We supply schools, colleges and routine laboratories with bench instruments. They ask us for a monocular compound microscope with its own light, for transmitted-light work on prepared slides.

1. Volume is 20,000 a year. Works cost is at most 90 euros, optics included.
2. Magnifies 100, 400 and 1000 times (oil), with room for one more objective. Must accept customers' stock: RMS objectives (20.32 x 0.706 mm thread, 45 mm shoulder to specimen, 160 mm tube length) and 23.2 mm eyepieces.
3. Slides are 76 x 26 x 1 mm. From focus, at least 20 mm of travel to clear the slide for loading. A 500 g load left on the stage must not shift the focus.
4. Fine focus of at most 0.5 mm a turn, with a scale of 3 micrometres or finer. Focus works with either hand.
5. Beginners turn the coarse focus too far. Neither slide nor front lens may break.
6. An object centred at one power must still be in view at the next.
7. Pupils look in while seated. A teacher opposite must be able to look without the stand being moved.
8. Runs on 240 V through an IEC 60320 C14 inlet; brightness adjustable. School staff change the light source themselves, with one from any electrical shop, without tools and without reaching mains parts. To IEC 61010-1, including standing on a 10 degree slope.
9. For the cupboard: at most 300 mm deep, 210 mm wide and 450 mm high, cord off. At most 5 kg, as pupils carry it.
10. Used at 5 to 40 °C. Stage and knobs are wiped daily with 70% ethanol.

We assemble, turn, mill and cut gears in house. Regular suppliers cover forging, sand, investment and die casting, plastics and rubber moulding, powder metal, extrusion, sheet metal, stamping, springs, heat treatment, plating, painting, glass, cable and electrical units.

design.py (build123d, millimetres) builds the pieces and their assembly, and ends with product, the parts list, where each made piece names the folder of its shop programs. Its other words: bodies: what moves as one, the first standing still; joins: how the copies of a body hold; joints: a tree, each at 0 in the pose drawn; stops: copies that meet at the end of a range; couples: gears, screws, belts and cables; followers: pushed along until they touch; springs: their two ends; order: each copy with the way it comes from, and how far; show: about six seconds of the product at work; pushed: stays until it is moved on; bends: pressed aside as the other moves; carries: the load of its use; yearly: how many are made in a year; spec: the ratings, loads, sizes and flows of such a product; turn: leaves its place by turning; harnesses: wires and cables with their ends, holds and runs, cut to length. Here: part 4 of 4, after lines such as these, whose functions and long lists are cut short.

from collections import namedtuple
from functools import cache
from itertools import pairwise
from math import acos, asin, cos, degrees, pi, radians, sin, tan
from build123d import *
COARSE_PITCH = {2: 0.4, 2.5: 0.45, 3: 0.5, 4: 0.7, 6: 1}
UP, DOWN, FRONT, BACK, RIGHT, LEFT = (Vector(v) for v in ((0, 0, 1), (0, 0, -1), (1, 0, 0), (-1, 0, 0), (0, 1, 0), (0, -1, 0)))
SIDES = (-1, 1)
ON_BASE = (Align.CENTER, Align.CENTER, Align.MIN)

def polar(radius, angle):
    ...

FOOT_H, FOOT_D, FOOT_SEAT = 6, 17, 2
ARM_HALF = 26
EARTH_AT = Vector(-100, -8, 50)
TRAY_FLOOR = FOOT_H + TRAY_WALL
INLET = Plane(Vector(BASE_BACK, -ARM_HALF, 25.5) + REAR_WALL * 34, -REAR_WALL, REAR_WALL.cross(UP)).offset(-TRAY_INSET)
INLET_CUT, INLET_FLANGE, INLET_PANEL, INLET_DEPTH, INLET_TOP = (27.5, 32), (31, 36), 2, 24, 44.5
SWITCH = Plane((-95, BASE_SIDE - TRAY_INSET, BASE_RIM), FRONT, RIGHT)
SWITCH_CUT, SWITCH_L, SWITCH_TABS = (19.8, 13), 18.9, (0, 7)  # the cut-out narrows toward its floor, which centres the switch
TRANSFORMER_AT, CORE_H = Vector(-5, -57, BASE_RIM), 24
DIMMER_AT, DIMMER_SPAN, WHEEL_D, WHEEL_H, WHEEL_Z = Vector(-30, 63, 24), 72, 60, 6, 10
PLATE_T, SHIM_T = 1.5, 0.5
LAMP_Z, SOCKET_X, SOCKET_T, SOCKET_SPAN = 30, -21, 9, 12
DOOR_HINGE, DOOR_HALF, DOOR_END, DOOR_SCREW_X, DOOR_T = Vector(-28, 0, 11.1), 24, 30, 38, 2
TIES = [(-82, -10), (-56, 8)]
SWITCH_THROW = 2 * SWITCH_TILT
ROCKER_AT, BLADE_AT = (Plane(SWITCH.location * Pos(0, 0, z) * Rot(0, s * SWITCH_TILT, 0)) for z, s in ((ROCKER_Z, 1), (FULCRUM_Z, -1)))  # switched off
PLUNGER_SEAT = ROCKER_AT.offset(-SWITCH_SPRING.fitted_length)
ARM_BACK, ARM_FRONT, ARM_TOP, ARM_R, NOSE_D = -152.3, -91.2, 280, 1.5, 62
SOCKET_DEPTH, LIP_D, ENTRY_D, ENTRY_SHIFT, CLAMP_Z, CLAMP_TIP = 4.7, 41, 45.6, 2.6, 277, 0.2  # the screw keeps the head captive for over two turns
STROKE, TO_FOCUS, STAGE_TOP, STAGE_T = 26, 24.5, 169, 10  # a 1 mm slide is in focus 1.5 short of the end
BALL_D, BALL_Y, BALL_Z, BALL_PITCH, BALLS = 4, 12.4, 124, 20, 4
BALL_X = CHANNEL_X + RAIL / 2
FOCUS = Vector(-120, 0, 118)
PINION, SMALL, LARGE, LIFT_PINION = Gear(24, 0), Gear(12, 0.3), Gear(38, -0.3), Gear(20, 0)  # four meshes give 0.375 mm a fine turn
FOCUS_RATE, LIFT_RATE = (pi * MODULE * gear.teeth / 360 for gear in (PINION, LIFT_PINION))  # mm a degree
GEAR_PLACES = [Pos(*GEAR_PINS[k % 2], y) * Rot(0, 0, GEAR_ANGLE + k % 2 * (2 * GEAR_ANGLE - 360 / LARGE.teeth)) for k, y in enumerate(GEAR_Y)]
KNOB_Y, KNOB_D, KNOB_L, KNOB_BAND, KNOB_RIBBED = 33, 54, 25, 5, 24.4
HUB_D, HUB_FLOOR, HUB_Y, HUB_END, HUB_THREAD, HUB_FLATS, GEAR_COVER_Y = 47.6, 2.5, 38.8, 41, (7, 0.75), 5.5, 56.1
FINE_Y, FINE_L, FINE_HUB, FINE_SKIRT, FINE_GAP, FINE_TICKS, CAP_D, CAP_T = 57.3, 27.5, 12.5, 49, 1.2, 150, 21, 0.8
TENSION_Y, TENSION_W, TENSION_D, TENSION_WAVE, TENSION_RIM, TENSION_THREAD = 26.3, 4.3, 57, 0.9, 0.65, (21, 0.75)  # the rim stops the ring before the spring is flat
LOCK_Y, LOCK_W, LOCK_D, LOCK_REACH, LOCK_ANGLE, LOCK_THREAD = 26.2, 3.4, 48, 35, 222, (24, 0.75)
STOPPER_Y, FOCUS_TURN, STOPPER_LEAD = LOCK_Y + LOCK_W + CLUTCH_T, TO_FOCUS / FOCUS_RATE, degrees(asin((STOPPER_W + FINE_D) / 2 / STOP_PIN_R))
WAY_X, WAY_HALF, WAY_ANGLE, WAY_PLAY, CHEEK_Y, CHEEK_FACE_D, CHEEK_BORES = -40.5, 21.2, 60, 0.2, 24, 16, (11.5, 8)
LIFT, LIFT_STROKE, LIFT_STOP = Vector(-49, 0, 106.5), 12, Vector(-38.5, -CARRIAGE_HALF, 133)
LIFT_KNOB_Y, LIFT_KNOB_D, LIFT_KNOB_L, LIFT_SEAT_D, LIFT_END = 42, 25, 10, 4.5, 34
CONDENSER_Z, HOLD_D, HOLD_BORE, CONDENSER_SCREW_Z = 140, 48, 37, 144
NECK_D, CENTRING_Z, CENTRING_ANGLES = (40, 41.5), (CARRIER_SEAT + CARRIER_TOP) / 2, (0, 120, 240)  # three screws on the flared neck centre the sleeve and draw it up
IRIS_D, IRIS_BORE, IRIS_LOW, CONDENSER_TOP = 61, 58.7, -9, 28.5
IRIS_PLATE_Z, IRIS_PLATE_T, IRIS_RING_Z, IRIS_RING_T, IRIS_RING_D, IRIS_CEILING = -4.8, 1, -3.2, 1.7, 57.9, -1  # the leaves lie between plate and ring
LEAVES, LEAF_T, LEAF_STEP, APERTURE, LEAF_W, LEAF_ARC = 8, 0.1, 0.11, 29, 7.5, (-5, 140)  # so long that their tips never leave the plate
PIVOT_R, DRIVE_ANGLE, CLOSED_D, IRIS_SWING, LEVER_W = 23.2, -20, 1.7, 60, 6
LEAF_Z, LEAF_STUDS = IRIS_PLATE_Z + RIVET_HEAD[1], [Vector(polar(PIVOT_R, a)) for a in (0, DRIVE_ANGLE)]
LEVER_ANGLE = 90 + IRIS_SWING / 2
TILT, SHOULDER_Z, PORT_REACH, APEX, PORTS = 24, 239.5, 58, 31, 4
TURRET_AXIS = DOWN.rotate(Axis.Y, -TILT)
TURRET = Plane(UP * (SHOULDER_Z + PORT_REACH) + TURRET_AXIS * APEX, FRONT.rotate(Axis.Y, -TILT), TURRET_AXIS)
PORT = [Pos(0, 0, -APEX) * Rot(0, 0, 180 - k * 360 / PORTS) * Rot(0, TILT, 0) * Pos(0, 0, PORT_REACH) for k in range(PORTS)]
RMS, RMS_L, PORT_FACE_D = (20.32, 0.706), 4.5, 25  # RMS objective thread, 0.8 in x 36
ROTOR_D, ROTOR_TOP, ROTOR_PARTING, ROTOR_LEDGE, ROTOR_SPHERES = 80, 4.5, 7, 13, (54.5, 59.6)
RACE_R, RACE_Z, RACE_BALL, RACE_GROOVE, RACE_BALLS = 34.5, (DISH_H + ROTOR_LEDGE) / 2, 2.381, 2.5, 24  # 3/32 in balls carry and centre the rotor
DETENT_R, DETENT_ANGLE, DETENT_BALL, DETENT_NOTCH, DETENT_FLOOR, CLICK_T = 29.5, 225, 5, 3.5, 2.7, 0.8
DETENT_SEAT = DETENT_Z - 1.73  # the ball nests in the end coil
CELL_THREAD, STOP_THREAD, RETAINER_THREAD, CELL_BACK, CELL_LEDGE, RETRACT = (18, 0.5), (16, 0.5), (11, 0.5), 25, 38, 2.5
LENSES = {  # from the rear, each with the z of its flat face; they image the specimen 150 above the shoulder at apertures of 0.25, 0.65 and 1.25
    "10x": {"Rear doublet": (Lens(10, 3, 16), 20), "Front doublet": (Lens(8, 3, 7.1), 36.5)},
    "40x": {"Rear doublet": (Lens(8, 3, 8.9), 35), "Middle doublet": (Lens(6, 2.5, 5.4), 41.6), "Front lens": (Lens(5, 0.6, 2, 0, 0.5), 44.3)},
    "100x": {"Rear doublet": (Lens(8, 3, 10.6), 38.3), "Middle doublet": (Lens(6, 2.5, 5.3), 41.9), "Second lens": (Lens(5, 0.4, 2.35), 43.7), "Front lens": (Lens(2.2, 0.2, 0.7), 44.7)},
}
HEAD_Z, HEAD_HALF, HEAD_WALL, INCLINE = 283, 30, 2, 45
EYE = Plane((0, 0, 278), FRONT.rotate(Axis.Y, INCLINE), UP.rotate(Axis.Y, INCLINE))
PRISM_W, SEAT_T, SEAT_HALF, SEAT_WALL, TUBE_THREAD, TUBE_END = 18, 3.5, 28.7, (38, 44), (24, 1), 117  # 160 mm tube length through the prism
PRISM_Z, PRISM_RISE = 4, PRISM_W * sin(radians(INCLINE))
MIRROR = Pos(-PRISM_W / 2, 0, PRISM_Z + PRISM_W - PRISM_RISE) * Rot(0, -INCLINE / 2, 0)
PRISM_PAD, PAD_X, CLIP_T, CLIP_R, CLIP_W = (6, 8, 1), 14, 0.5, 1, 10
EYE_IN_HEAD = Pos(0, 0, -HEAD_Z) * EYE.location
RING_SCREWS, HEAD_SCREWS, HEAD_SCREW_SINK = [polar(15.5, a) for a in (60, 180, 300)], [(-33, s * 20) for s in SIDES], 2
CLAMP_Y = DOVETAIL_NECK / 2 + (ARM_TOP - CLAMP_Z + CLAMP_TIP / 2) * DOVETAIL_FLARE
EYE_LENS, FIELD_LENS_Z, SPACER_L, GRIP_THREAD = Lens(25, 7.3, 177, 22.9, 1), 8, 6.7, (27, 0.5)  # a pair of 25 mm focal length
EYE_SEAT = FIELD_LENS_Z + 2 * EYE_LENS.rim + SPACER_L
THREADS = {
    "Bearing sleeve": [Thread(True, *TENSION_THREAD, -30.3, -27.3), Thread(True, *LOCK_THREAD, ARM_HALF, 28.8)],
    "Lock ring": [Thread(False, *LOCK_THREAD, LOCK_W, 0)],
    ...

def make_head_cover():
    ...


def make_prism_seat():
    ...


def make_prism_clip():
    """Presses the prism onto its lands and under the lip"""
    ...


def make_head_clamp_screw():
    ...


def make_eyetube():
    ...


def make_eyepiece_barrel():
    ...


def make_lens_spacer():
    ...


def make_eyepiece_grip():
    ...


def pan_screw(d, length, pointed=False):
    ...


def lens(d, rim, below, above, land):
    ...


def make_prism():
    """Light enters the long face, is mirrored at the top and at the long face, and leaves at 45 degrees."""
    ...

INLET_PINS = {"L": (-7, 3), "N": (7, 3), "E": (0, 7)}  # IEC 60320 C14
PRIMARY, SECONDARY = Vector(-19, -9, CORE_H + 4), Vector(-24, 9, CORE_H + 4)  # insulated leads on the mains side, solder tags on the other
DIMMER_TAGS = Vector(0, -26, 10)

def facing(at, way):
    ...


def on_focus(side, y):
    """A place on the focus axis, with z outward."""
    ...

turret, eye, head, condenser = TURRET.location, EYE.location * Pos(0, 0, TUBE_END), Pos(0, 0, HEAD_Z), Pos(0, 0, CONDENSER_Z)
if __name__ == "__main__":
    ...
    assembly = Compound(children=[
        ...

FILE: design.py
        facing((0, CLAMP_Y, CLAMP_Z), RIGHT) * make_head_clamp_screw(),  # Head clamp screw-1
        head * make_prism_seat(),  # Prism seat-1
        *[head * Pos(x, y, SEAT_T + CLIP_T * (x < 0)) * pan_screw(3, 10) for x, y in RING_SCREWS],  # Ring screw
        head * Pos(0, 0, PRISM_Z) * make_prism(),  # Prism-1
        head * make_prism_clip(),  # Prism clip-1
        head * MIRROR * Pos(PAD_X, 0) * Box(*PRISM_PAD, align=ON_BASE),  # Prism pad-1
        head * make_head_cover(),  # Head cover-1
        *[head * facing((x, y, HEAD_SCREW_SINK), DOWN) * pan_screw(2.2, 9.5, True) for x, y in HEAD_SCREWS],  # Cover screw
        EYE.location * make_eyetube(),  # Eyetube-1
        eye * make_eyepiece_barrel(),  # Eyepiece barrel-1
        eye * Pos(0, 0, FIELD_LENS_Z) * lens(*EYE_LENS),  # Eyepiece doublet-1
        eye * facing((0, 0, EYE_SEAT), DOWN) * lens(*EYE_LENS),  # Eyepiece doublet-2
        eye * Pos(0, 0, FIELD_LENS_Z + EYE_LENS.rim) * make_lens_spacer(),  # Lens spacer-1
        eye * make_eyepiece_grip(),  # Eyepiece grip-1
    ])


def copies(name, *numbers):
    """Copies 1 to n, or those from the first number to the second."""
    return [f"{name}-{k}" for k in range(numbers[0] if numbers[1:] else 1, numbers[-1] + 1)]


def put(names, way, travel):
    return {"put": [names] if isinstance(names, str) else names, "from": way, "travel": travel}


def group(name, first, *later):
    return {"group": name, "steps": [{"put": [first]}, *later]}


def thread_at(place, male, d, pitch, start, end):
    return {"male": male, "d": d, "pitch": pitch, "from": (place * Pos(0, 0, start)).position, "to": (place * Pos(0, 0, end)).position}


def unit(name, material, finish, grams, **more):
    return {"bought": name, "material": material, "finish": finish, "grams": grams, **more}


def glass(name, grams):
    return unit(name, "glass", "clear glass", grams)


def spring_washer(name, grams):
    return unit(f"wave spring washer {name}", "spring steel", "bright steel", grams, flexible=True)


def threaded(*thread):
    return {"threads": [thread_at(Location(), *thread)]}

MADE = {
    ("aluminium A380", "#ddd0c0 paint"): ["Base", "Arm"],
    ("aluminium A380", "black paint"): ["Stage", "Carriage", "Nosepiece dish"],
    ("zinc", "black paint"): ["Condenser carrier", "Iris ring", "Knob hub", "Lock ring"],
    ("zinc", "chrome"): ["Nosepiece rotor"],
    ("aluminium 1050-H14", "aluminium"): ["Lamp reflector"],
    ("aluminium 6063-T6", "black anodised"): ["Prism seat"],
    ("aluminium 6061-T6", "black anodised"): ["Tension ring", "Condenser sleeve", "Condenser body", "Nose cone", "Rear stop", "Dust plug", "Dovetail ring", "Eyetube", "Eyepiece barrel", "Lens spacer", "Eyepiece grip"],
    ("brass C360", "chrome"): ["Short barrel", "Long barrel", "Lens cell", "Immersion cell"],
    ("brass C360", "brass"): ["Bearing sleeve", "Coarse shaft", "Sun gear", "Focus rack", "Condenser rack", "Gib"],
    ("brass C360", "blackened brass"): ["Middle mount", "Rear mount 40x", "Rear mount 100x", "Mount retainer"],
    ("brass C260", "brass"): ["Gear plate", "Ball cage", "Race cage", "Parfocal shim", "Iris stud"],
    ("phosphor bronze", "bronze"): ["Prism clip"],
    ("free-cutting steel 11SMnPb30", "blackened steel"): ["Focus pinion", "Condenser pinion"],
    ("steel DC01", "blackened steel"): ["Neck plate", "Stopper"],
    ("alloy steel 42CrMo4", "blackened steel"): ["Fine shaft", "Head clamp screw", "Reduction gear"],
    ("stainless steel 304", "stainless steel"): ["Keyed washer", "Clutch plate", "Seat washer"],
    ("bearing steel 100Cr6", "bright steel"): ["Track block", "Slide bar"],
    ("galvanised steel DX51D", "zinc steel"): ["Lamp bracket", "Dimmer plate"],
    ("spring steel", "blackened steel"): ["Iris leaf"],
    ("spring steel", "bright steel"): ["Detent spring", "Turret spring", "Cell spring", "Fine spring", "Gib spring", "Iris clip", "Click ring"],
    ("PC V0", "#5c5d5c plastic"): ["Tray"],
    ("PBT-GF30 V0", "black plastic"): ["Lamp door", "Light exit", "Dimmer wheel"],
    ("ABS", "#434341 plastic"): ["Left hand rest", "Right hand rest"],
    ("ABS", "#ddd0c0 plastic"): ["Back cover"],
    ("ABS", "#d6c48e plastic"): ["Head cover"],
    ("ABS", "black plastic"): ["Coarse knob", "Left fine knob", "Right fine knob", "Knob cap", "Condenser knob", "Filter holder"],
    ("acetal (POM)", "black plastic"): ["Iris plate"],
}
STANDARD = {
    "Arm bolt": "ISO4762 M6x16", "Stage screw": "ISO7380 M4x10", "Track screw": "ISO4762 M3x10", "Sleeve screw": "ISO4026 M3x6",
    "Slide bar screw": "ISO10642 M3x16", "Focus rack screw": "ISO10642 M3x25", "Condenser rack screw": "ISO10642 M3x10", "Foot screw": "ISO7045 M4x25", "Earth screw": "ISO7045 M4x8",
    "Transformer screw": "ISO7045 M3x30", "Dish screw": "ISO7045 M3x10", "Ring screw": "ISO7045 M3x10", "Condenser screw": "ISO7045 M2.5x6",
    "Socket screw": "ISO7045 M2x8", "Stop screw": "ISO4762 M2x6", "Dimmer screw": "TAPPING 2.9x9.5", "Bracket screw": "TAPPING 2.9x9.5",
    "Exit screw": "TAPPING 2.2x9.5", "Cover screw": "TAPPING 2.2x9.5", "Plate screw": "ISO7045 M2.5x8", "Click screw": "ISO7045 M2x5", "Centring screw": "ISO4026 M3x6",
    "Insert": "INSERT M3x4", "Fine nut": "ISO10511 M3", "Pinion nut": "ISO7040 M6", "Pinion washer": "ISO7089 M6", "Thrust washer": "NYLON M3",
    "Back screw": "ISO10642 M3x8", "Preload screw": "ISO4026 M2.5x3", "Reflector screw": "TAPPING 2.2x6.5", "Guide ball": "BALL 4", "Detent ball": "BALL 5",
    "Race ball": "BALL 2.381", "Gear pin": "ISO2338 3x24", "Stop pin": "ISO2338 3x6", "Fine washer": "ISO7089 M3",
}
FOOT = "rubber foot 17 x 6 with moulded-in steel washer, screw hole M4"
ROCKER = "snap-in mains rocker switch 250 V 6 A, 3 N, bezel 21 x 15, for a 2.5 mm panel; plunger spring 1.5 N/mm, free length 7.5"
RHEOSTAT = "wire-wound rotary potentiometer (rheostat) 40 mm, 8 ohm, 25 W, D shaft 6, M9"
pieces = {name: {"folder": name.lower().replace(" ", "_"), "material": material, "finish": finish} for (material, finish), names in MADE.items() for name in names}
pieces |= {name: pieces[name] | {"threads": [thread_at(Location(), *t) for t in threads]} for name, threads in THREADS.items()}
pieces |= {name: pieces[name] | {"flexible": True} for name in ("Iris clip", "Prism clip")}
pieces["Iris stud"]["set"] = True
pieces["Nosepiece rotor"]["threads"] = [thread_at(port, False, *RMS, 0, -RMS_L) for port in PORT]
pieces["Arm"]["threads"] = [thread_at(facing((0, NOSE_D / 2, CLAMP_Z), LEFT), False, 3, COARSE_PITCH[3], 0, (NOSE_D - ENTRY_D) / 2 - ENTRY_SHIFT)]
pieces["Prism seat"]["threads"] = [thread_at(EYE_IN_HEAD, False, *TUBE_THREAD, *SEAT_WALL[::-1])]
pieces |= {name: {"bought": size} for name, size in STANDARD.items()}
pieces |= {name: pieces[name] | {"finish": "chrome"} for name in ("Condenser screw", "Centring screw", "Stop screw")}
pieces |= {
    "Foot": unit(FOOT, "rubber", "black rubber", 1.1),
    "Foot washer": unit(FOOT, "steel", "zinc steel", 1.2),
    "Earth lock washer": unit("toothed lock washer DIN 6797 A, 4.3 x 8", "spring steel", "zinc steel", 0.15),
    "Door screw": unit("knurled thumb screw M3 x 6, low, head 12 x 2.5", "stainless steel 303", "stainless steel", 2.4, **threaded(True, 3, 0.5, 0, -6)),
    "Centre stud": unit("shoulder screw 8 x 12, M6, ISO 7379, 12.9", "steel", "blackened steel", 12, **threaded(True, 6, 1, 0, -11)),
    "Hub nut": unit("thin panel nut M7x0.75, hexagon 10, 2 thick, brass", "brass", "brass", 0.8, **threaded(False, *HUB_THREAD, 0, 2)),
    "Dimmer nut": unit("thin panel nut M9x0.75, hexagon 11, 2 thick, brass", "brass", "brass", 0.7, **threaded(False, 9, 0.75, 0, 2)),
    "Friction washer": unit("nylon washer 20.2 x 32 x 1", "PA6", "white plastic", 0.55),
    "Turret washer": unit("PTFE washer 8.2 x 13 x 1", "PTFE", "white plastic", 0.18),
    "Prism pad": unit("self-adhesive cork pad 6 x 8 x 1", "cork", "cork", 0.012),
    "Tension spring": spring_washer("20 x 28 x 0.3, for 20 mm shaft, 40 N", 0.7),
    "Wave washer": spring_washer("8 x 14 x 0.15, for 8 mm shaft, 25 N", 0.12),
    "Iris spring": spring_washer("52 x 57.7 x 0.15, 2 N", 0.5),
    "Mains inlet": unit("IEC appliance inlet C14, 10 A, with fuse T 250 mA, snap-in, 2 mm panel", "PA6", "black plastic", 17),
    "Switch housing": unit(ROCKER, "PA6", "black plastic", 2.8),
    "Switch rocker": unit(ROCKER, "PA6", "black plastic", 0.9),
    "Switch spring": unit(ROCKER, "spring steel", "bright steel", 0.03),
    "Switch plunger": unit(ROCKER, "PA6", "white plastic", 0.02),
    "Switch blade": unit(ROCKER, "brass", "silver", 0.3),
    "Transformer": unit("safety isolating transformer EI 57 x 24, 240 V to 12 V, 25 VA, class F, with thermal fuse", "steel", "dark grey paint", 510),
    "Dimmer body": unit(RHEOSTAT, "porcelain", "white", 60, **threaded(True, 9, 0.75, 0, -6)),
    "Dimmer shaft": unit(RHEOSTAT, "steel", "bright steel", 5),
    "Lamp socket": unit("ceramic lamp holder G4 with leads", "porcelain", "white", 6),
    "Halogen lamp": glass("halogen lamp bulb G4, 12 V 20 W", 1),
    "Collector lens": glass("collector lens 42 mm, plano-convex, f 50 mm, frosted", 22),
    "Condenser lens": glass("singlet lens 30 mm, biconvex, f 24 mm", 11),
    "Condenser top lens": glass("hemispherical lens 13 mm, f 11.6 mm", 1.9),
    "Rear doublet 10x": glass("achromatic doublet lens 10 mm, f 38 mm", 0.7),
    "Front doublet 10x": glass("achromatic doublet lens 8 mm, f 17.6 mm", 0.5),
    "Rear doublet 40x": glass("achromatic doublet lens 8 mm, f 21.3 mm", 0.5),
    "Middle doublet 40x": glass("achromatic doublet lens 6 mm, f 17 mm", 0.2),
    "Front lens 40x": glass("hemispherical lens 5 mm, f 3.9 mm", 0.07),
    "Rear doublet 100x": glass("achromatic doublet lens 8 mm, f 32.5 mm", 0.45),
    "Middle doublet 100x": glass("achromatic doublet lens 6 mm, f 18.5 mm", 0.2),
    "Second lens 100x": glass("plano-convex lens 5 mm, f 4.5 mm", 0.05),
    "Front lens 100x": glass("hemispherical immersion lens 2.2 mm, f 1.4 mm", 0.004),
    "Prism": glass("half-penta prism 18 mm, 45 degrees, dense flint, top face mirrored", 16),
    "Eyepiece doublet": glass("achromatic doublet 25 mm, f 50 mm, coated 400-700 nm", 12),
}

PORT_AT = [Plane(TURRET.location * port) for port in PORT]
DETENT_AT = [TURRET.from_local_coords((*polar(DETENT_R, DETENT_ANGLE), z)) for z in (DETENT_FLOOR, DETENT_SEAT)]
LEAF_ANGLES = {k + 1: k * 360 / LEAVES for k in range(LEAVES)}
COARSE_TURN, LIFT_TURN, STEP_DOWN = STROKE / FOCUS_RATE, LIFT_STROKE / LIFT_RATE, -SMALL.teeth / LARGE.teeth
LOCK_TURN, TENSION_TURN = 360 * (ARM_HALF - LOCK_Y) / LOCK_THREAD[1], [360 * gap / TENSION_THREAD[1] for gap in (ARM_HALF - TENSION_Y, TENSION_WAVE - TENSION_RIM)]
OUTWARD = {1: LEFT, 2: RIGHT}
GLASSES = {power: [f"{name} {power}-1" for name in stack] for power, stack in LENSES.items()}
CELLS = {"10x": "Nose cone-1", "40x": "Lens cell-1", "100x": "Immersion cell-1"}
SPRUNG = {1: "40x", 2: "100x"}  # by port
MOUNTS = {k: [f"Rear mount {power}-1", f"Middle mount-{k}"] for k, power in SPRUNG.items()}
IN_PORTS = {"objective 10x": "Short barrel-1", "objective 40x": "Long barrel-1", "objective 100x": "Long barrel-2", "dust plug": "Dust plug-1"}


def joint(name, kind, on, at, axis, span=None, **more):
    """Each joint moves the body of its own name."""
    return {"name": name, "type": kind, "on": on, "moves": name, "at": at, "axis": axis, **({"range": span} if span else {}), **more}


def couple(follows, drive, ratio, *between):
    return {"follows": follows, "drive": drive, "ratio": ratio, "between": between}


def stop(name, at, *between):
    return {"joint": name, "at": at, "between": between}


def act(name, on, grip, at, by, *curve, source="worked"):
    return {"act": name, "joint": on, "from": curve[0][0], "to": curve[-1][0], "grip": grip, "at": at, "hold": "Base-1", "by": by, "curve": curve, "source": source}


def wire_end(on, by, out, *pins):
    return {"on": on, "by": by, "out": out, "at": sum(pins, Vector()) / len(pins), "pins": {str(k): pin for k, pin in enumerate(pins, 1)}}


def inlet_end(*poles):
    return wire_end("Mains inlet-1", "spade 6.3", -INLET.z_dir, *(INLET.from_local_coords((*INLET_PINS[pole], -INLET_DEPTH - 1)) for pole in poles))


def transformer_end(winding, by):
    return wire_end("Transformer-1", by, BACK, *(TRANSFORMER_AT + winding + RIGHT * 3 * s for s in SIDES))


def tie(place, bundle):
    return {"tie": "Tray-1", "at": (*place, TRAY_FLOOR + bundle / 2), "along": RIGHT}


MAINS_WIRE, LAMP_WIRE = "0.5 mm2 600 V", "AWG20 silicone white"
harnesses = [
    {"name": "Mains", "after": "Dimmer screw-2",
     "ends": {"inlet": inlet_end("L", "N"), "primary": transformer_end(PRIMARY, "lead"),
              "switch": wire_end("Switch housing-1", "spade 4.8", LEFT, *(SWITCH.from_local_coords((x, 0, -13.5)) for x in SWITCH_TABS))},
     "holds": {"tie": tie(TIES[0], 5)},
     "runs": [["inlet", 49, "tie", 80, "switch"], ["primary", 115, (-70, -60, 34), (-81, -32, 16), "tie"]],
     "wires": [["L", "inlet.1", "switch.1", f"{MAINS_WIRE} brown", 0.11], ["L switched", "switch.2", "primary.2", f"{MAINS_WIRE} brown", 0.11],
               ["N", "inlet.2", "primary.1", f"{MAINS_WIRE} blue", 0.11]]},
    {"name": "Lamp", "after": "Dimmer screw-2",
     "ends": {"secondary": transformer_end(SECONDARY, "solder"),
              "dimmer": wire_end("Dimmer body-1", "solder", LEFT, *(DIMMER_AT + DIMMER_TAGS + (4 * s, 0, PLATE_T) for s in SIDES)),
              "socket": wire_end("Lamp socket-1", "lead", BACK, *(Vector(SOCKET_X, 0, LAMP_Z + 2 * s) for s in SIDES))},
     "holds": {"tie": tie(TIES[1], 4.8)},
     "runs": [{"via": ["secondary", 85, "tie"], "cover": "sleeve"}, ["tie", 51, "dimmer"], ["socket", 51, "tie"]],  # sleeved where it passes the mains
     "wires": [["12 V", "secondary.1", "dimmer.1", LAMP_WIRE, 1.7], ["dimmed", "dimmer.2", "socket.2", LAMP_WIRE, 1.7], ["0 V", "secondary.2", "socket.1", LAMP_WIRE, 1.7]]},
    {"name": "Earth", "after": "Earth screw-1",
     "ends": {"inlet": inlet_end("E"), "stud": {"on": "Earth screw-1", "by": "ring M4", "at": EARTH_AT + DOWN * 0.5, "out": FRONT, "row": DOWN}},  # the lug lies between head and lock washer
     "runs": [["stud", 95, "inlet"]],
     "wires": [["PE", "inlet.1", "stud.1", "0.75 mm2 green-yellow"]]},
]

product = {
    "name": "Monocular compound microscope",
    "yearly": 20000,
    "pieces": pieces,
    "bodies": {
        "frame": ["Base-1", "Arm-1"],
        "coarse": ["Coarse shaft-1", "Stop pin-1", *copies("Gear pin", 2), *copies("Coarse knob", 2), *copies("Knob hub", 2), *copies("Hub nut", 2), *copies("Gear plate", 2), *copies("Plate screw", 6)],
        "fine": ["Fine shaft-1", "Sun gear-1", "Left fine knob-1", "Right fine knob-1", "Fine spring-1",
                 *(copy for name in ("Thrust washer", "Seat washer", "Fine washer", "Fine nut", "Knob cap") for copy in copies(name, 2))],
        **{f"gear {k}": [f"Reduction gear-{k}"] for k in (1, 2, 3)},
        "pinion": ["Focus pinion-1"],
        "stage": ["Carriage-1", "Stage-1", "Slide bar-1", "Slide bar screw-1", "Focus rack-1", "Stop screw-1", *copies("Focus rack screw", 2), *copies("Stage screw", 4)],
        "tension": ["Tension ring-1"],
        "stop lock": ["Lock ring-1"],
        "stopper": ["Stopper-1"],
        "condenser knob": ["Condenser pinion-1", "Condenser knob-1", "Wave washer-1", "Pinion washer-1", "Pinion nut-1"],
        "condenser": ["Condenser carrier-1", "Condenser rack-1", "Condenser sleeve-1", *copies("Condenser rack screw", 2), *copies("Centring screw", 3), *copies("Gib", 2), *copies("Gib spring", 2)],
        "condenser clamp": ["Condenser screw-1"],
        "condenser unit": ["Condenser body-1", "Condenser lens-1", "Condenser top lens-1", "Iris spring-1", "Iris plate-1", "Iris clip-1", "Filter holder-1"],
        "iris": ["Iris ring-1"],
        **{f"leaf {k}": [f"Iris leaf-{k}", *copies("Iris stud", 2 * k - 1, 2 * k)] for k in LEAF_ANGLES},
        "turret": ["Nosepiece rotor-1", "Click ring-1", *copies("Click screw", PORTS)],
        "objective 10x": ["Short barrel-1", CELLS["10x"], *GLASSES["10x"]],
        **{f"objective {power}": [f"Long barrel-{k}", f"Rear stop-{k}", f"Cell spring-{k}", f"Parfocal shim-{k}"] for k, power in SPRUNG.items()},
        **{f"nose {k}": [CELLS[power], *GLASSES[power], *MOUNTS[k], f"Mount retainer-{k}"] for k, power in SPRUNG.items()},
        "dust plug": ["Dust plug-1"],
        "detent": ["Detent ball-1"],
        "head clamp": ["Head clamp screw-1"],
        "head": ["Dovetail ring-1", "Prism seat-1", "Prism-1", "Prism clip-1", "Prism pad-1", "Head cover-1", "Eyetube-1", *copies("Ring screw", 3), *copies("Cover screw", 2)],
        "eyepiece": ["Eyepiece barrel-1", "Lens spacer-1", "Eyepiece grip-1", *copies("Eyepiece doublet", 2)],
        "switch": ["Switch rocker-1", "Switch spring-1"],
        "switch plunger": ["Switch plunger-1"],
        "switch blade": ["Switch blade-1"],
        "dimmer": ["Dimmer shaft-1", "Dimmer wheel-1"],
        "door screw": ["Door screw-1"],
        "door": ["Lamp door-1", "Lamp reflector-1", *copies("Reflector screw", 2)],
    },
    "joins": [
        *([f"{a}-1", f"{b}-1", "glue"] for a, b in (("Left hand rest", "Base"), ("Right hand rest", "Base"), ("Collector lens", "Light exit"), ("Prism pad", "Prism clip"), ("Condenser lens", "Condenser body"),
                                                    ("Condenser top lens", "Condenser body"))),
        ["Prism-1", "Prism seat-1", "glue"],  # beads of silicone along its sides, which give with heat
        *([name, CELLS["10x"], "glue"] for name in GLASSES["10x"]),
        *([name, seat, "glue"] for k, power in SPRUNG.items() for name, seat in zip(GLASSES[power], [*MOUNTS[k], CELLS[power], CELLS[power]])),  # a front lens is trued to the cell's bore before its cement sets
        *([name, "Coarse shaft-1", "glue"] for name in copies("Hub nut", 2)), ["Centre stud-1", "Nosepiece dish-1", "glue"],  # screwed on with thread lock
        *([f"Rear stop-{k}", f"Long barrel-{k}", "glue"] for k in SPRUNG),  # screwed in flush and locked with lacquer
        ["Knob cap-1", "Left fine knob-1", "glue"], ["Knob cap-2", "Right fine knob-1", "glue"],  # on adhesive film, prised off to reach the nuts
        ["Mains inlet-1", "Tray-1", "snap"], ["Switch housing-1", "Tray-1", "snap"],
        *([insert, "Tray-1", "press"] for insert in copies("Insert", 5)),  # knurled and melted in
        ["Sun gear-1", "Fine shaft-1", "press"], ["Condenser knob-1", "Condenser pinion-1", "press"], ["Dimmer wheel-1", "Dimmer shaft-1", "press"],
        ["Left fine knob-1", "Fine shaft-1", "press"], ["Right fine knob-1", "Fine shaft-1", "press"],
        *([pin, "Knob hub-1", "press"] for pin in ("Stop pin-1", *copies("Gear pin", 2))),
        *([stud, f"Iris leaf-{k}", "stake"] for k in LEAF_ANGLES for stud in copies("Iris stud", 2 * k - 1, 2 * k)),
        ["Iris clip-1", "Condenser body-1", "snap"], ["Filter holder-1", "Condenser body-1", "snap"],  # the holder comes off by hand to change the filter
        ["Halogen lamp-1", "Lamp socket-1", "press"],  # plugged into spring contacts, and pulled out by hand
    ],
    "joints": [
        joint("stop lock", "screw", "frame", FOCUS + LEFT * LOCK_Y, LEFT, [LOCK_TURN, 0], pitch=LOCK_THREAD[1]),
        joint("stopper", "hinge", "frame", FOCUS + LEFT * STOPPER_Y, LEFT, [-FOCUS_TURN, 360 - FOCUS_TURN - 2 * STOPPER_LEAD], after={"stop lock": -60}, holds_by=["Clutch plate-1", "Stopper-1"]),
        joint("coarse", "hinge", "frame", FOCUS, LEFT, [0, COARSE_TURN], after={"stop lock": -60, "stopper": COARSE_TURN - FOCUS_TURN},  # as set, the stopper ends it at focus
              holds_by=["Friction washer-1", "Knob hub-2"]),  # forced past the stage's stops, it slips the fine drag
        joint("fine", "hinge", "coarse", FOCUS, LEFT, holds_by=["Thrust washer-2", "Gear plate-2"]),  # endless: at the stage's stops the coarse drag slips
        *(joint(f"gear {k}", "hinge", "coarse", (on_focus(-1, 0) * place).position, LEFT) for k, place in enumerate(GEAR_PLACES, 1)),
        joint("pinion", "hinge", "coarse", FOCUS, LEFT),
        joint("stage", "slide", "frame", (BALL_X, 0, BALL_Z), UP, [0, STROKE]),
        joint("tension", "screw", "frame", FOCUS + RIGHT * TENSION_Y, RIGHT, TENSION_TURN, pitch=TENSION_THREAD[1]),
        joint("condenser knob", "hinge", "stage", LIFT, LEFT, [-LIFT_TURN, 0], holds_by=["Wave washer-1", "Carriage-1"]),
        joint("condenser", "slide", "stage", (WAY_X, 0, LIFT.Z), UP, [-LIFT_STROKE, 0]),
        joint("condenser clamp", "screw", "condenser", (0, -HOLD_BORE / 2, CONDENSER_SCREW_Z), LEFT, [0, 4680], pitch=COARSE_PITCH[2.5], comes_out=True),
        joint("condenser unit", "slide", "condenser", UP * CONDENSER_Z, DOWN, [0, CONDENSER_TOP], after={"condenser clamp": 360, "coarse": FOCUS_TURN}, comes_out=True, holds_by=["Condenser screw-1", "Condenser body-1"]),
        joint("iris", "hinge", "condenser unit", UP * (CONDENSER_Z + IRIS_RING_Z), DOWN, [0, IRIS_SWING], holds_by=["Iris spring-1", "Iris ring-1"]),
        *(joint(f"leaf {k}", "hinge", "condenser unit", (*polar(PIVOT_R, a), CONDENSER_Z + LEAF_Z + (k - 1) * LEAF_STEP), UP) for k, a in LEAF_ANGLES.items()),
        joint("turret", "hinge", "frame", TURRET.origin, TURRET_AXIS, holds_by=["Detent ball-1", "Click ring-1"]),
        joint("detent", "slide", "frame", DETENT_AT[1], -TURRET_AXIS, [0, 0.8]),
        *(joint(name, "screw", "turret", port.origin, port.z_dir, [0, 360 * RMS_L / RMS[1]], pitch=RMS[1], comes_out=True) for name, port in zip(IN_PORTS, PORT_AT)),
        *(joint(f"nose {k}", "slide", f"objective {power}", PORT_AT[k].offset(CELL_BACK).origin, -PORT_AT[k].z_dir, [0, RETRACT]) for k, power in SPRUNG.items()),
        joint("head clamp", "screw", "frame", (0, CLAMP_Y, CLAMP_Z), RIGHT, [0, 7560], pitch=COARSE_PITCH[3], comes_out=True),
        joint("head", "hinge", "frame", UP * ARM_TOP, UP, after={"head clamp": 360}, holds_by=["Head clamp screw-1", "Dovetail ring-1"]),  # pushed to the right, it also lifts off
        joint("eyepiece", "slide", "head", EYE.offset(TUBE_END).origin, EYE.z_dir, [0, 25], loose=True),
        joint("switch", "hinge", "frame", ROCKER_AT.origin, -SWITCH.y_dir, [0, SWITCH_THROW], holds_by=["Switch plunger-1", "Switch blade-1"]),
        joint("switch blade", "hinge", "frame", BLADE_AT.origin, SWITCH.y_dir, [0, SWITCH_THROW]),
        joint("switch plunger", "slide", "switch", PLUNGER_SEAT.origin, ROCKER_AT.z_dir, [0, 0.6]),
        joint("dimmer", "hinge", "frame", DIMMER_AT, UP, [0, 270]),
        joint("door screw", "screw", "frame", (DOOR_SCREW_X, 0, FOOT_H), DOWN, [0, 4680], pitch=COARSE_PITCH[3], comes_out=True, lifted=True),
        joint("door", "hinge", "frame", DOOR_HINGE, RIGHT, [0, 90], after={"door screw": 4680}, lifted=True, holds_by="hand"),
    ],
    "couples": [
        couple("gear 3", "fine", STEP_DOWN, "Reduction gear-3", "Sun gear-1"),
        couple("gear 2", "gear 3", STEP_DOWN, "Reduction gear-2", "Reduction gear-3"),
        couple("gear 1", "gear 2", STEP_DOWN, "Reduction gear-1", "Reduction gear-2"),
        couple("pinion", "gear 1", STEP_DOWN, "Focus pinion-1", "Reduction gear-1"),
        couple("condenser", "condenser knob", LIFT_RATE, "Condenser rack-1", "Condenser pinion-1"),
    ],
    "followers": [{"joint": "detent", "between": ["Detent ball-1", "Click ring-1"], "toward": -1},
                  {"joint": "switch blade", "between": ["Switch blade-1", "Switch rocker-1"], "pushed": True},
                  {"joint": "switch plunger", "between": ["Switch plunger-1", "Switch blade-1"], "toward": -1},
                  *({"joint": f"leaf {k}", "between": [f"Iris stud-{2 * k}", "Iris ring-1"], "pushed": True} for k in LEAF_ANGLES),
                  {"joint": "stage", "between": ["Focus rack-1", "Focus pinion-1"], "pushed": True}],  # a rack drive by the sum of the coarse and pinion joints
    "stops": [
        *(stop("stage", at, "Focus rack-1", "Arm-1") for at in (0, STROKE)),
        *(stop("condenser", at, "Condenser carrier-1", "Stop screw-1") for at in (-LIFT_STROKE, 0)),
        *(stop("iris", at, "Iris ring-1", "Condenser body-1") for at in (0, IRIS_SWING)),
        *(stop(f"nose {k}", at, CELLS[power], f"{name}-{k}") for k, power in SPRUNG.items() for at, name in ((0, "Parfocal shim"), (RETRACT, "Rear stop"))),
        *(stop(name, 0, barrel, "Nosepiece rotor-1") for name, barrel in IN_PORTS.items()),
        *(stop("tension", at, "Tension ring-1", name) for at, name in zip(TENSION_TURN, ("Arm-1", "Keyed washer-1"))),
        stop("stop lock", LOCK_TURN, "Lock ring-1", "Arm-1"), stop("stop lock", 0, "Lock ring-1", "Clutch plate-1"), stop("coarse", COARSE_TURN, "Stop pin-1", "Stopper-1"),
        stop("condenser clamp", 0, "Condenser screw-1", "Condenser body-1"), stop("condenser unit", 0, "Condenser body-1", "Condenser sleeve-1"),
        stop("head clamp", 0, "Head clamp screw-1", "Dovetail ring-1"),
        *(stop(name, at, copy, "Switch housing-1") for name, copy in (("switch", "Switch rocker-1"), ("switch blade", "Switch blade-1")) for at in (0, SWITCH_THROW)),
        stop("door", 90, "Lamp door-1", "Tray-1"),
    ],
    "bends": [["Tension spring-1", "Tension ring-1"]],
    "springs": [{"copy": "Detent spring-1", "from": ["frame", DETENT_AT[0]], "to": ["detent", DETENT_AT[1]]},
                {"copy": "Switch spring-1", "from": ["switch", ROCKER_AT.origin], "to": ["switch plunger", PLUNGER_SEAT.origin]},
                *({"copy": f"Cell spring-{k}", "from": [f"objective {power}", PORT_AT[k].offset(-0.5).origin], "to": [f"nose {k}", PORT_AT[k].offset(CELL_BACK).origin]} for k, power in SPRUNG.items())],
    "order": [
        {"put": ["Arm-1"]},
        group("sleeve", "Bearing sleeve-1", *(put(name, RIGHT, 75) for name in ("Stopper-1", "Clutch plate-1", "Lock ring-1"))),
        put("@sleeve", LEFT, 70), put(copies("Sleeve screw", 2), BACK, 30),
        *(put(name, RIGHT, 15) for name in ("Tension ring-1", "Tension spring-1", "Keyed washer-1", "Friction washer-1")),
        put("Focus pinion-1", LEFT, 100), put("Coarse shaft-1", LEFT, 105),
        group("gear hub", "Knob hub-1", put("Stop pin-1", RIGHT, 10), put(copies("Gear pin", 2), LEFT, 25)), put("@gear hub", LEFT, 20), put("Knob hub-2", RIGHT, 20),
        *(put(f"Hub nut-{k}", way, 30) for k, way in OUTWARD.items()), *(put(gear, LEFT, 30) for gear in copies("Reduction gear", 3)),
        group("fine shaft", "Fine shaft-1", put("Sun gear-1", LEFT, 25)), put("@fine shaft", LEFT, 140),
        *(put(names, way, 50) for k, way in OUTWARD.items() for names in (f"Coarse knob-{k}", f"Gear plate-{k}", copies("Plate screw", 3 * k - 2, 3 * k), f"Thrust washer-{k}")),
        put("Fine spring-1", RIGHT, 20), *(put(f"Seat washer-{k}", way, 20) for k, way in OUTWARD.items()), put("Left fine knob-1", LEFT, 20), put("Right fine knob-1", RIGHT, 20),
        *(put(f"{name}-{k}", way, 30) for k, way in OUTWARD.items() for name in ("Fine washer", "Fine nut", "Knob cap")),
        put(copies("Track block", 2), FRONT, 20), put(copies("Track screw", 4), BACK, 60), put("Focus rack-1", FRONT, 30),  # the right block's screws stay slack until it is preloaded
        group("carrier", "Condenser carrier-1", put("Condenser rack-1", BACK, 10), put(copies("Condenser rack screw", 2), BACK, 15), put("Condenser sleeve-1", DOWN, 65),
              *(put(f"Centring screw-{k}", Vector(polar(1, a)), 10) for k, a in enumerate(CENTRING_ANGLES, 1)), put(copies("Gib spring", 2), RIGHT, 30), put(copies("Gib", 2), RIGHT, 20)),
        group("condenser knob", "Condenser pinion-1", put("Condenser knob-1", LEFT, 20)),
        group("guide", "Carriage-1", put("Slide bar-1", BACK, 10), put("Slide bar screw-1", BACK, 20),
              put("@carrier", DOWN, 80), put("Stop screw-1", LEFT, 15), put("@condenser knob", LEFT, 70),
              put("Wave washer-1", RIGHT, 15), put("Pinion washer-1", RIGHT, 15), put("Pinion nut-1", RIGHT, 15),
              *(put(names, way, 30) for k, way in OUTWARD.items() for names in (f"Ball cage-{k}", copies("Guide ball", BALLS * (k - 1) + 1, BALLS * k)))),  # stuck on with grease
        put("@guide", DOWN, 110), put(copies("Preload screw", 2), RIGHT, 10), put(copies("Focus rack screw", 2), BACK, 70),
        put("Back cover-1", BACK, 10), put(copies("Back screw", 4), BACK, 10),
        {"put": ["Stage-1"], "path": [UP * 3, FRONT * 130]}, put(copies("Stage screw", 4), DOWN, 15),
        group("base", "Base-1", put("Light exit-1", UP, 10), put(copies("Exit screw", 3), DOWN, 60), put("Collector lens-1", UP, 20),
              put("Left hand rest-1", LEFT + UP, 20), put("Right hand rest-1", RIGHT + UP, 20)),
        put("@base", DOWN, 30), put(copies("Arm bolt", 4), DOWN, 70),
        group("dimmer", "Dimmer plate-1", put(["Dimmer body-1", "Dimmer shaft-1"], UP, 20), put("Dimmer nut-1", DOWN, 20), put("Dimmer wheel-1", DOWN, 15)),
        group("tray", "Tray-1", put(copies("Insert", 4), UP, 10), put("Insert-5", DOWN, 10), put("Mains inlet-1", INLET.z_dir, 40),
              put([f"Switch {name}-1" for name in ("housing", "rocker", "spring", "plunger", "blade")], RIGHT, 30),
              {"put": ["Lamp door-1"], "turn": {"at": DOOR_HINGE, "axis": RIGHT, "angle": 88}, "from": UP, "travel": 80}, put("Door screw-1", DOWN, 10),
              put("Lamp reflector-1", UP, 40), put(copies("Reflector screw", 2), UP, 40),
              put("Lamp bracket-1", UP, 40), put(copies("Bracket screw", 2), UP, 40), put("Lamp socket-1", FRONT, 10), put(copies("Socket screw", 2), FRONT, 15), put("Halogen lamp-1", FRONT, 10),
              put("Transformer-1", UP, 40), put(copies("Transformer screw", 4), UP, 40), put("@dimmer", UP, 40), put(copies("Dimmer screw", 2), UP, 30)),
        put("Earth lock washer-1", DOWN, 50), put("Earth screw-1", DOWN, 50), put("@tray", DOWN, 50),
        *(put([f"Foot-{k}", f"Foot washer-{k}"], DOWN, 10) for k in range(1, 5)), put(copies("Foot screw", 4), DOWN, 35),
        put("Neck plate-1", TURRET_AXIS, 15), put("Nosepiece dish-1", TURRET_AXIS, 15), put(copies("Dish screw", 2), TURRET_AXIS, 25),
        group("rotor", "Nosepiece rotor-1", put("Click ring-1", -TURRET_AXIS, 15), put(copies("Click screw", PORTS), -TURRET_AXIS, 15)),
        *(put(name, TURRET_AXIS, 35) for name in ("Detent spring-1", "Detent ball-1", "Race cage-1", copies("Race ball", RACE_BALLS), "@rotor", "Turret washer-1", "Turret spring-1", "Centre stud-1")),
        *(group(f"leaf {k}", f"Iris leaf-{k}", put(f"Iris stud-{2 * k - 1}", DOWN, 5), put(f"Iris stud-{2 * k}", UP, 5)) for k in LEAF_ANGLES),
        group("iris", "Iris plate-1", *(put(f"@leaf {k}", UP, 10) for k in LEAF_ANGLES), put("Iris ring-1", UP, 10), put("Iris spring-1", UP, 10)),
        group("condenser", "Condenser body-1", put("Condenser top lens-1", UP, 10),
              *(put(name, DOWN, 30) for name in ("Condenser lens-1", "@iris", "Iris clip-1", "Filter holder-1"))),
        {"put": ["@condenser"], "path": [DOWN * 30, FRONT * 100]}, put("Condenser screw-1", LEFT, 50),
        group("objective 10x", "Nose cone-1", put("Front doublet 10x-1", UP, 25), put("Rear doublet 10x-1", UP, 10), put("Short barrel-1", UP, 20)), put("@objective 10x", DOWN, 10),
        *(step for k, power in SPRUNG.items() for way in [PORT_AT[k].z_dir] for step in (
            *(group(f"{name} mount {power}", mount, put(doublet, -way, 12)) for name, mount, doublet in zip(("rear", "middle"), MOUNTS[k], GLASSES[power])),
            group(f"objective {power}", CELLS[power], put(GLASSES[power][-1], way, 5),
                  *(put(name, -way, 25) for name in (*GLASSES[power][2:-1], f"@middle mount {power}", f"@rear mount {power}", f"Mount retainer-{k}")),
                  put(f"Parfocal shim-{k}", way, 10), put(f"Long barrel-{k}", way, 55), put(f"Cell spring-{k}", -way, 35), put(f"Rear stop-{k}", -way, 30)),
            put(f"@objective {power}", way, 10))),
        put("Dust plug-1", PORT_AT[3].z_dir, 10),
        group("prism clip", "Prism clip-1", put("Prism pad-1", DOWN.rotate(Axis.Y, -INCLINE / 2), 15)),
        group("head", "Prism seat-1", put("Dovetail ring-1", DOWN, 10), put("Prism-1", BACK + UP * 0.5, 40), put("@prism clip", UP, 45), put(copies("Ring screw", 3), UP, 45),
              put("Head cover-1", UP, 45), put(copies("Cover screw", 2), DOWN, 20), put("Eyetube-1", EYE.z_dir, 20)),
        {"put": ["@head"], "path": [RIGHT * ENTRY_SHIFT, UP * 20]}, put("Head clamp screw-1", RIGHT, 20),
        group("eyepiece", "Eyepiece grip-1", *(put(name, -EYE.z_dir, 35) for name in ("Eyepiece doublet-2", "Lens spacer-1", "Eyepiece doublet-1", "Eyepiece barrel-1"))),
        put("@eyepiece", EYE.z_dir, 30),
    ],
    "show": [
        {"move": {"switch": SWITCH_THROW}, "seconds": 0.3}, {"light": True, "seconds": 0.3}, {"move": {"dimmer": 200}, "seconds": 0.6},
        {"move": {"turret": 90}, "seconds": 1.2}, {"move": {"coarse": FOCUS_TURN - 720 * STEP_DOWN**4}, "seconds": 1.6}, {"move": {"fine": 720}, "seconds": 1},
        {"move": {"condenser knob": -70, "iris": 40}, "seconds": 1},
    ],
    "harnesses": harnesses,
    "carries": [{"on": ["Stage-1"], "newtons": 5}],
    "spec": {
        "size": [None, 180, 392], "grams": 4500, "volts": 240, "watts": 25, "meets": ["ethanol"], "range_c": [5, 40],
        "mates": [["Short barrel-1", "RMS objective"], ["Nosepiece rotor-1", "RMS nosepiece"]],
        "work": [{"drive": "coarse", "by": "hand", "out": "stage", "travel": STROKE, "newtons": 5},
                 {"drive": "condenser knob", "by": "finger", "out": "condenser", "travel": LIFT_STROKE}],
        "acts": [
            act("switch on", "switch", "Switch rocker-1", SWITCH.from_local_coords((-6.5, 0, 4.6)), ["Switch spring-1", ["Switch plunger-1", "Switch blade-1"]],
                [0, 2.7], [8.8, 1.8], [11.2, -0.4], [19.5, -1.1], [SWITCH_THROW, 2.7]),
            act("set the brightness", "dimmer", "Dimmer wheel-1", (DIMMER_AT.X, DIMMER_AT.Y + WHEEL_D / 2, WHEEL_Z + WHEEL_H / 2), ["bought wiper"], [0, 25], [5, 20], [270, 20], source="usual"),
            {"act": "lay a slide on the stage", "mate": "slide", "grip": "Stage-1", "at": UP * STAGE_TOP, "hold": "Base-1", "curve": [[0, 0.05], [10, 0.05]], "source": "worked"},
            act("change the objective", "turret", "Nosepiece rotor-1", TURRET.from_local_coords((0, ROTOR_D / 2, 10)),
                ["Detent spring-1", ["Detent ball-1", "Click ring-1"], "Turret spring-1", ["Turret washer-1", "Nosepiece rotor-1"], "grease"], [0, 260], [1.5, 170], [3.4, 50], [86.6, 50], [89.5, -100], [90, 0]),
            act("coarse focus", "coarse", "Coarse knob-1", FOCUS + (0, -KNOB_Y - 10, KNOB_D / 2), ["Tension spring-1", ["Friction washer-1", "Knob hub-2"], "grease"], [0, 250], [5, 210], [FOCUS_TURN, 210]),
            act("fine focus", "fine", "Left fine knob-1", FOCUS + (0, -FINE_Y - 20, 12.7), ["Fine spring-1", ["Thrust washer-2", "Gear plate-2"], "grease"], [0, 6], [5, 5], [720, 5]),
            act("lower the condenser", "condenser knob", "Condenser knob-1", LIFT + (0, 5 - LIFT_KNOB_Y, LIFT_KNOB_D / 2), [["Wave washer-1", "Carriage-1"], ["Gib-1", "Carriage-1"], "grease"], [0, 90], [-5, 70], [-LIFT_TURN, 70]),
            act("close the iris", "iris", "Iris ring-1", (*polar(39, LEVER_ANGLE), CONDENSER_Z + IRIS_RING_Z), [["Iris spring-1", "Iris ring-1"]], [0, 14], [2, 10], [IRIS_SWING, 10]),
            act("set the coarse tension", "tension", "Tension ring-1", FOCUS + (0, TENSION_Y + 2, TENSION_D / 2), [["Tension spring-1", "Tension ring-1"]], [0, 150], [TENSION_TURN[1], 200]),
            act("loosen the head", "head clamp", "Head clamp screw-1", (4, CLAMP_Y + 17, CLAMP_Z), [["Head clamp screw-1", "Dovetail ring-1"], "preload from tightening by hand"], [0, 80], [20, 3], [360, 3]),
            act("swing the head", "head", "Eyetube-1", EYE.from_local_coords((0, -12.5, 100)), [["Dovetail ring-1", "Arm-1"]], [0, 0.4], [5, 0.3], [180, 0.3]),
            act("take out the eyepiece", "eyepiece", "Eyepiece grip-1", EYE.from_local_coords((0, -15.7, TUBE_END + 15)), [["Eyepiece barrel-1", "Eyetube-1"]], [0, 0.5], [25, 0.4]),
        ],
    },
}
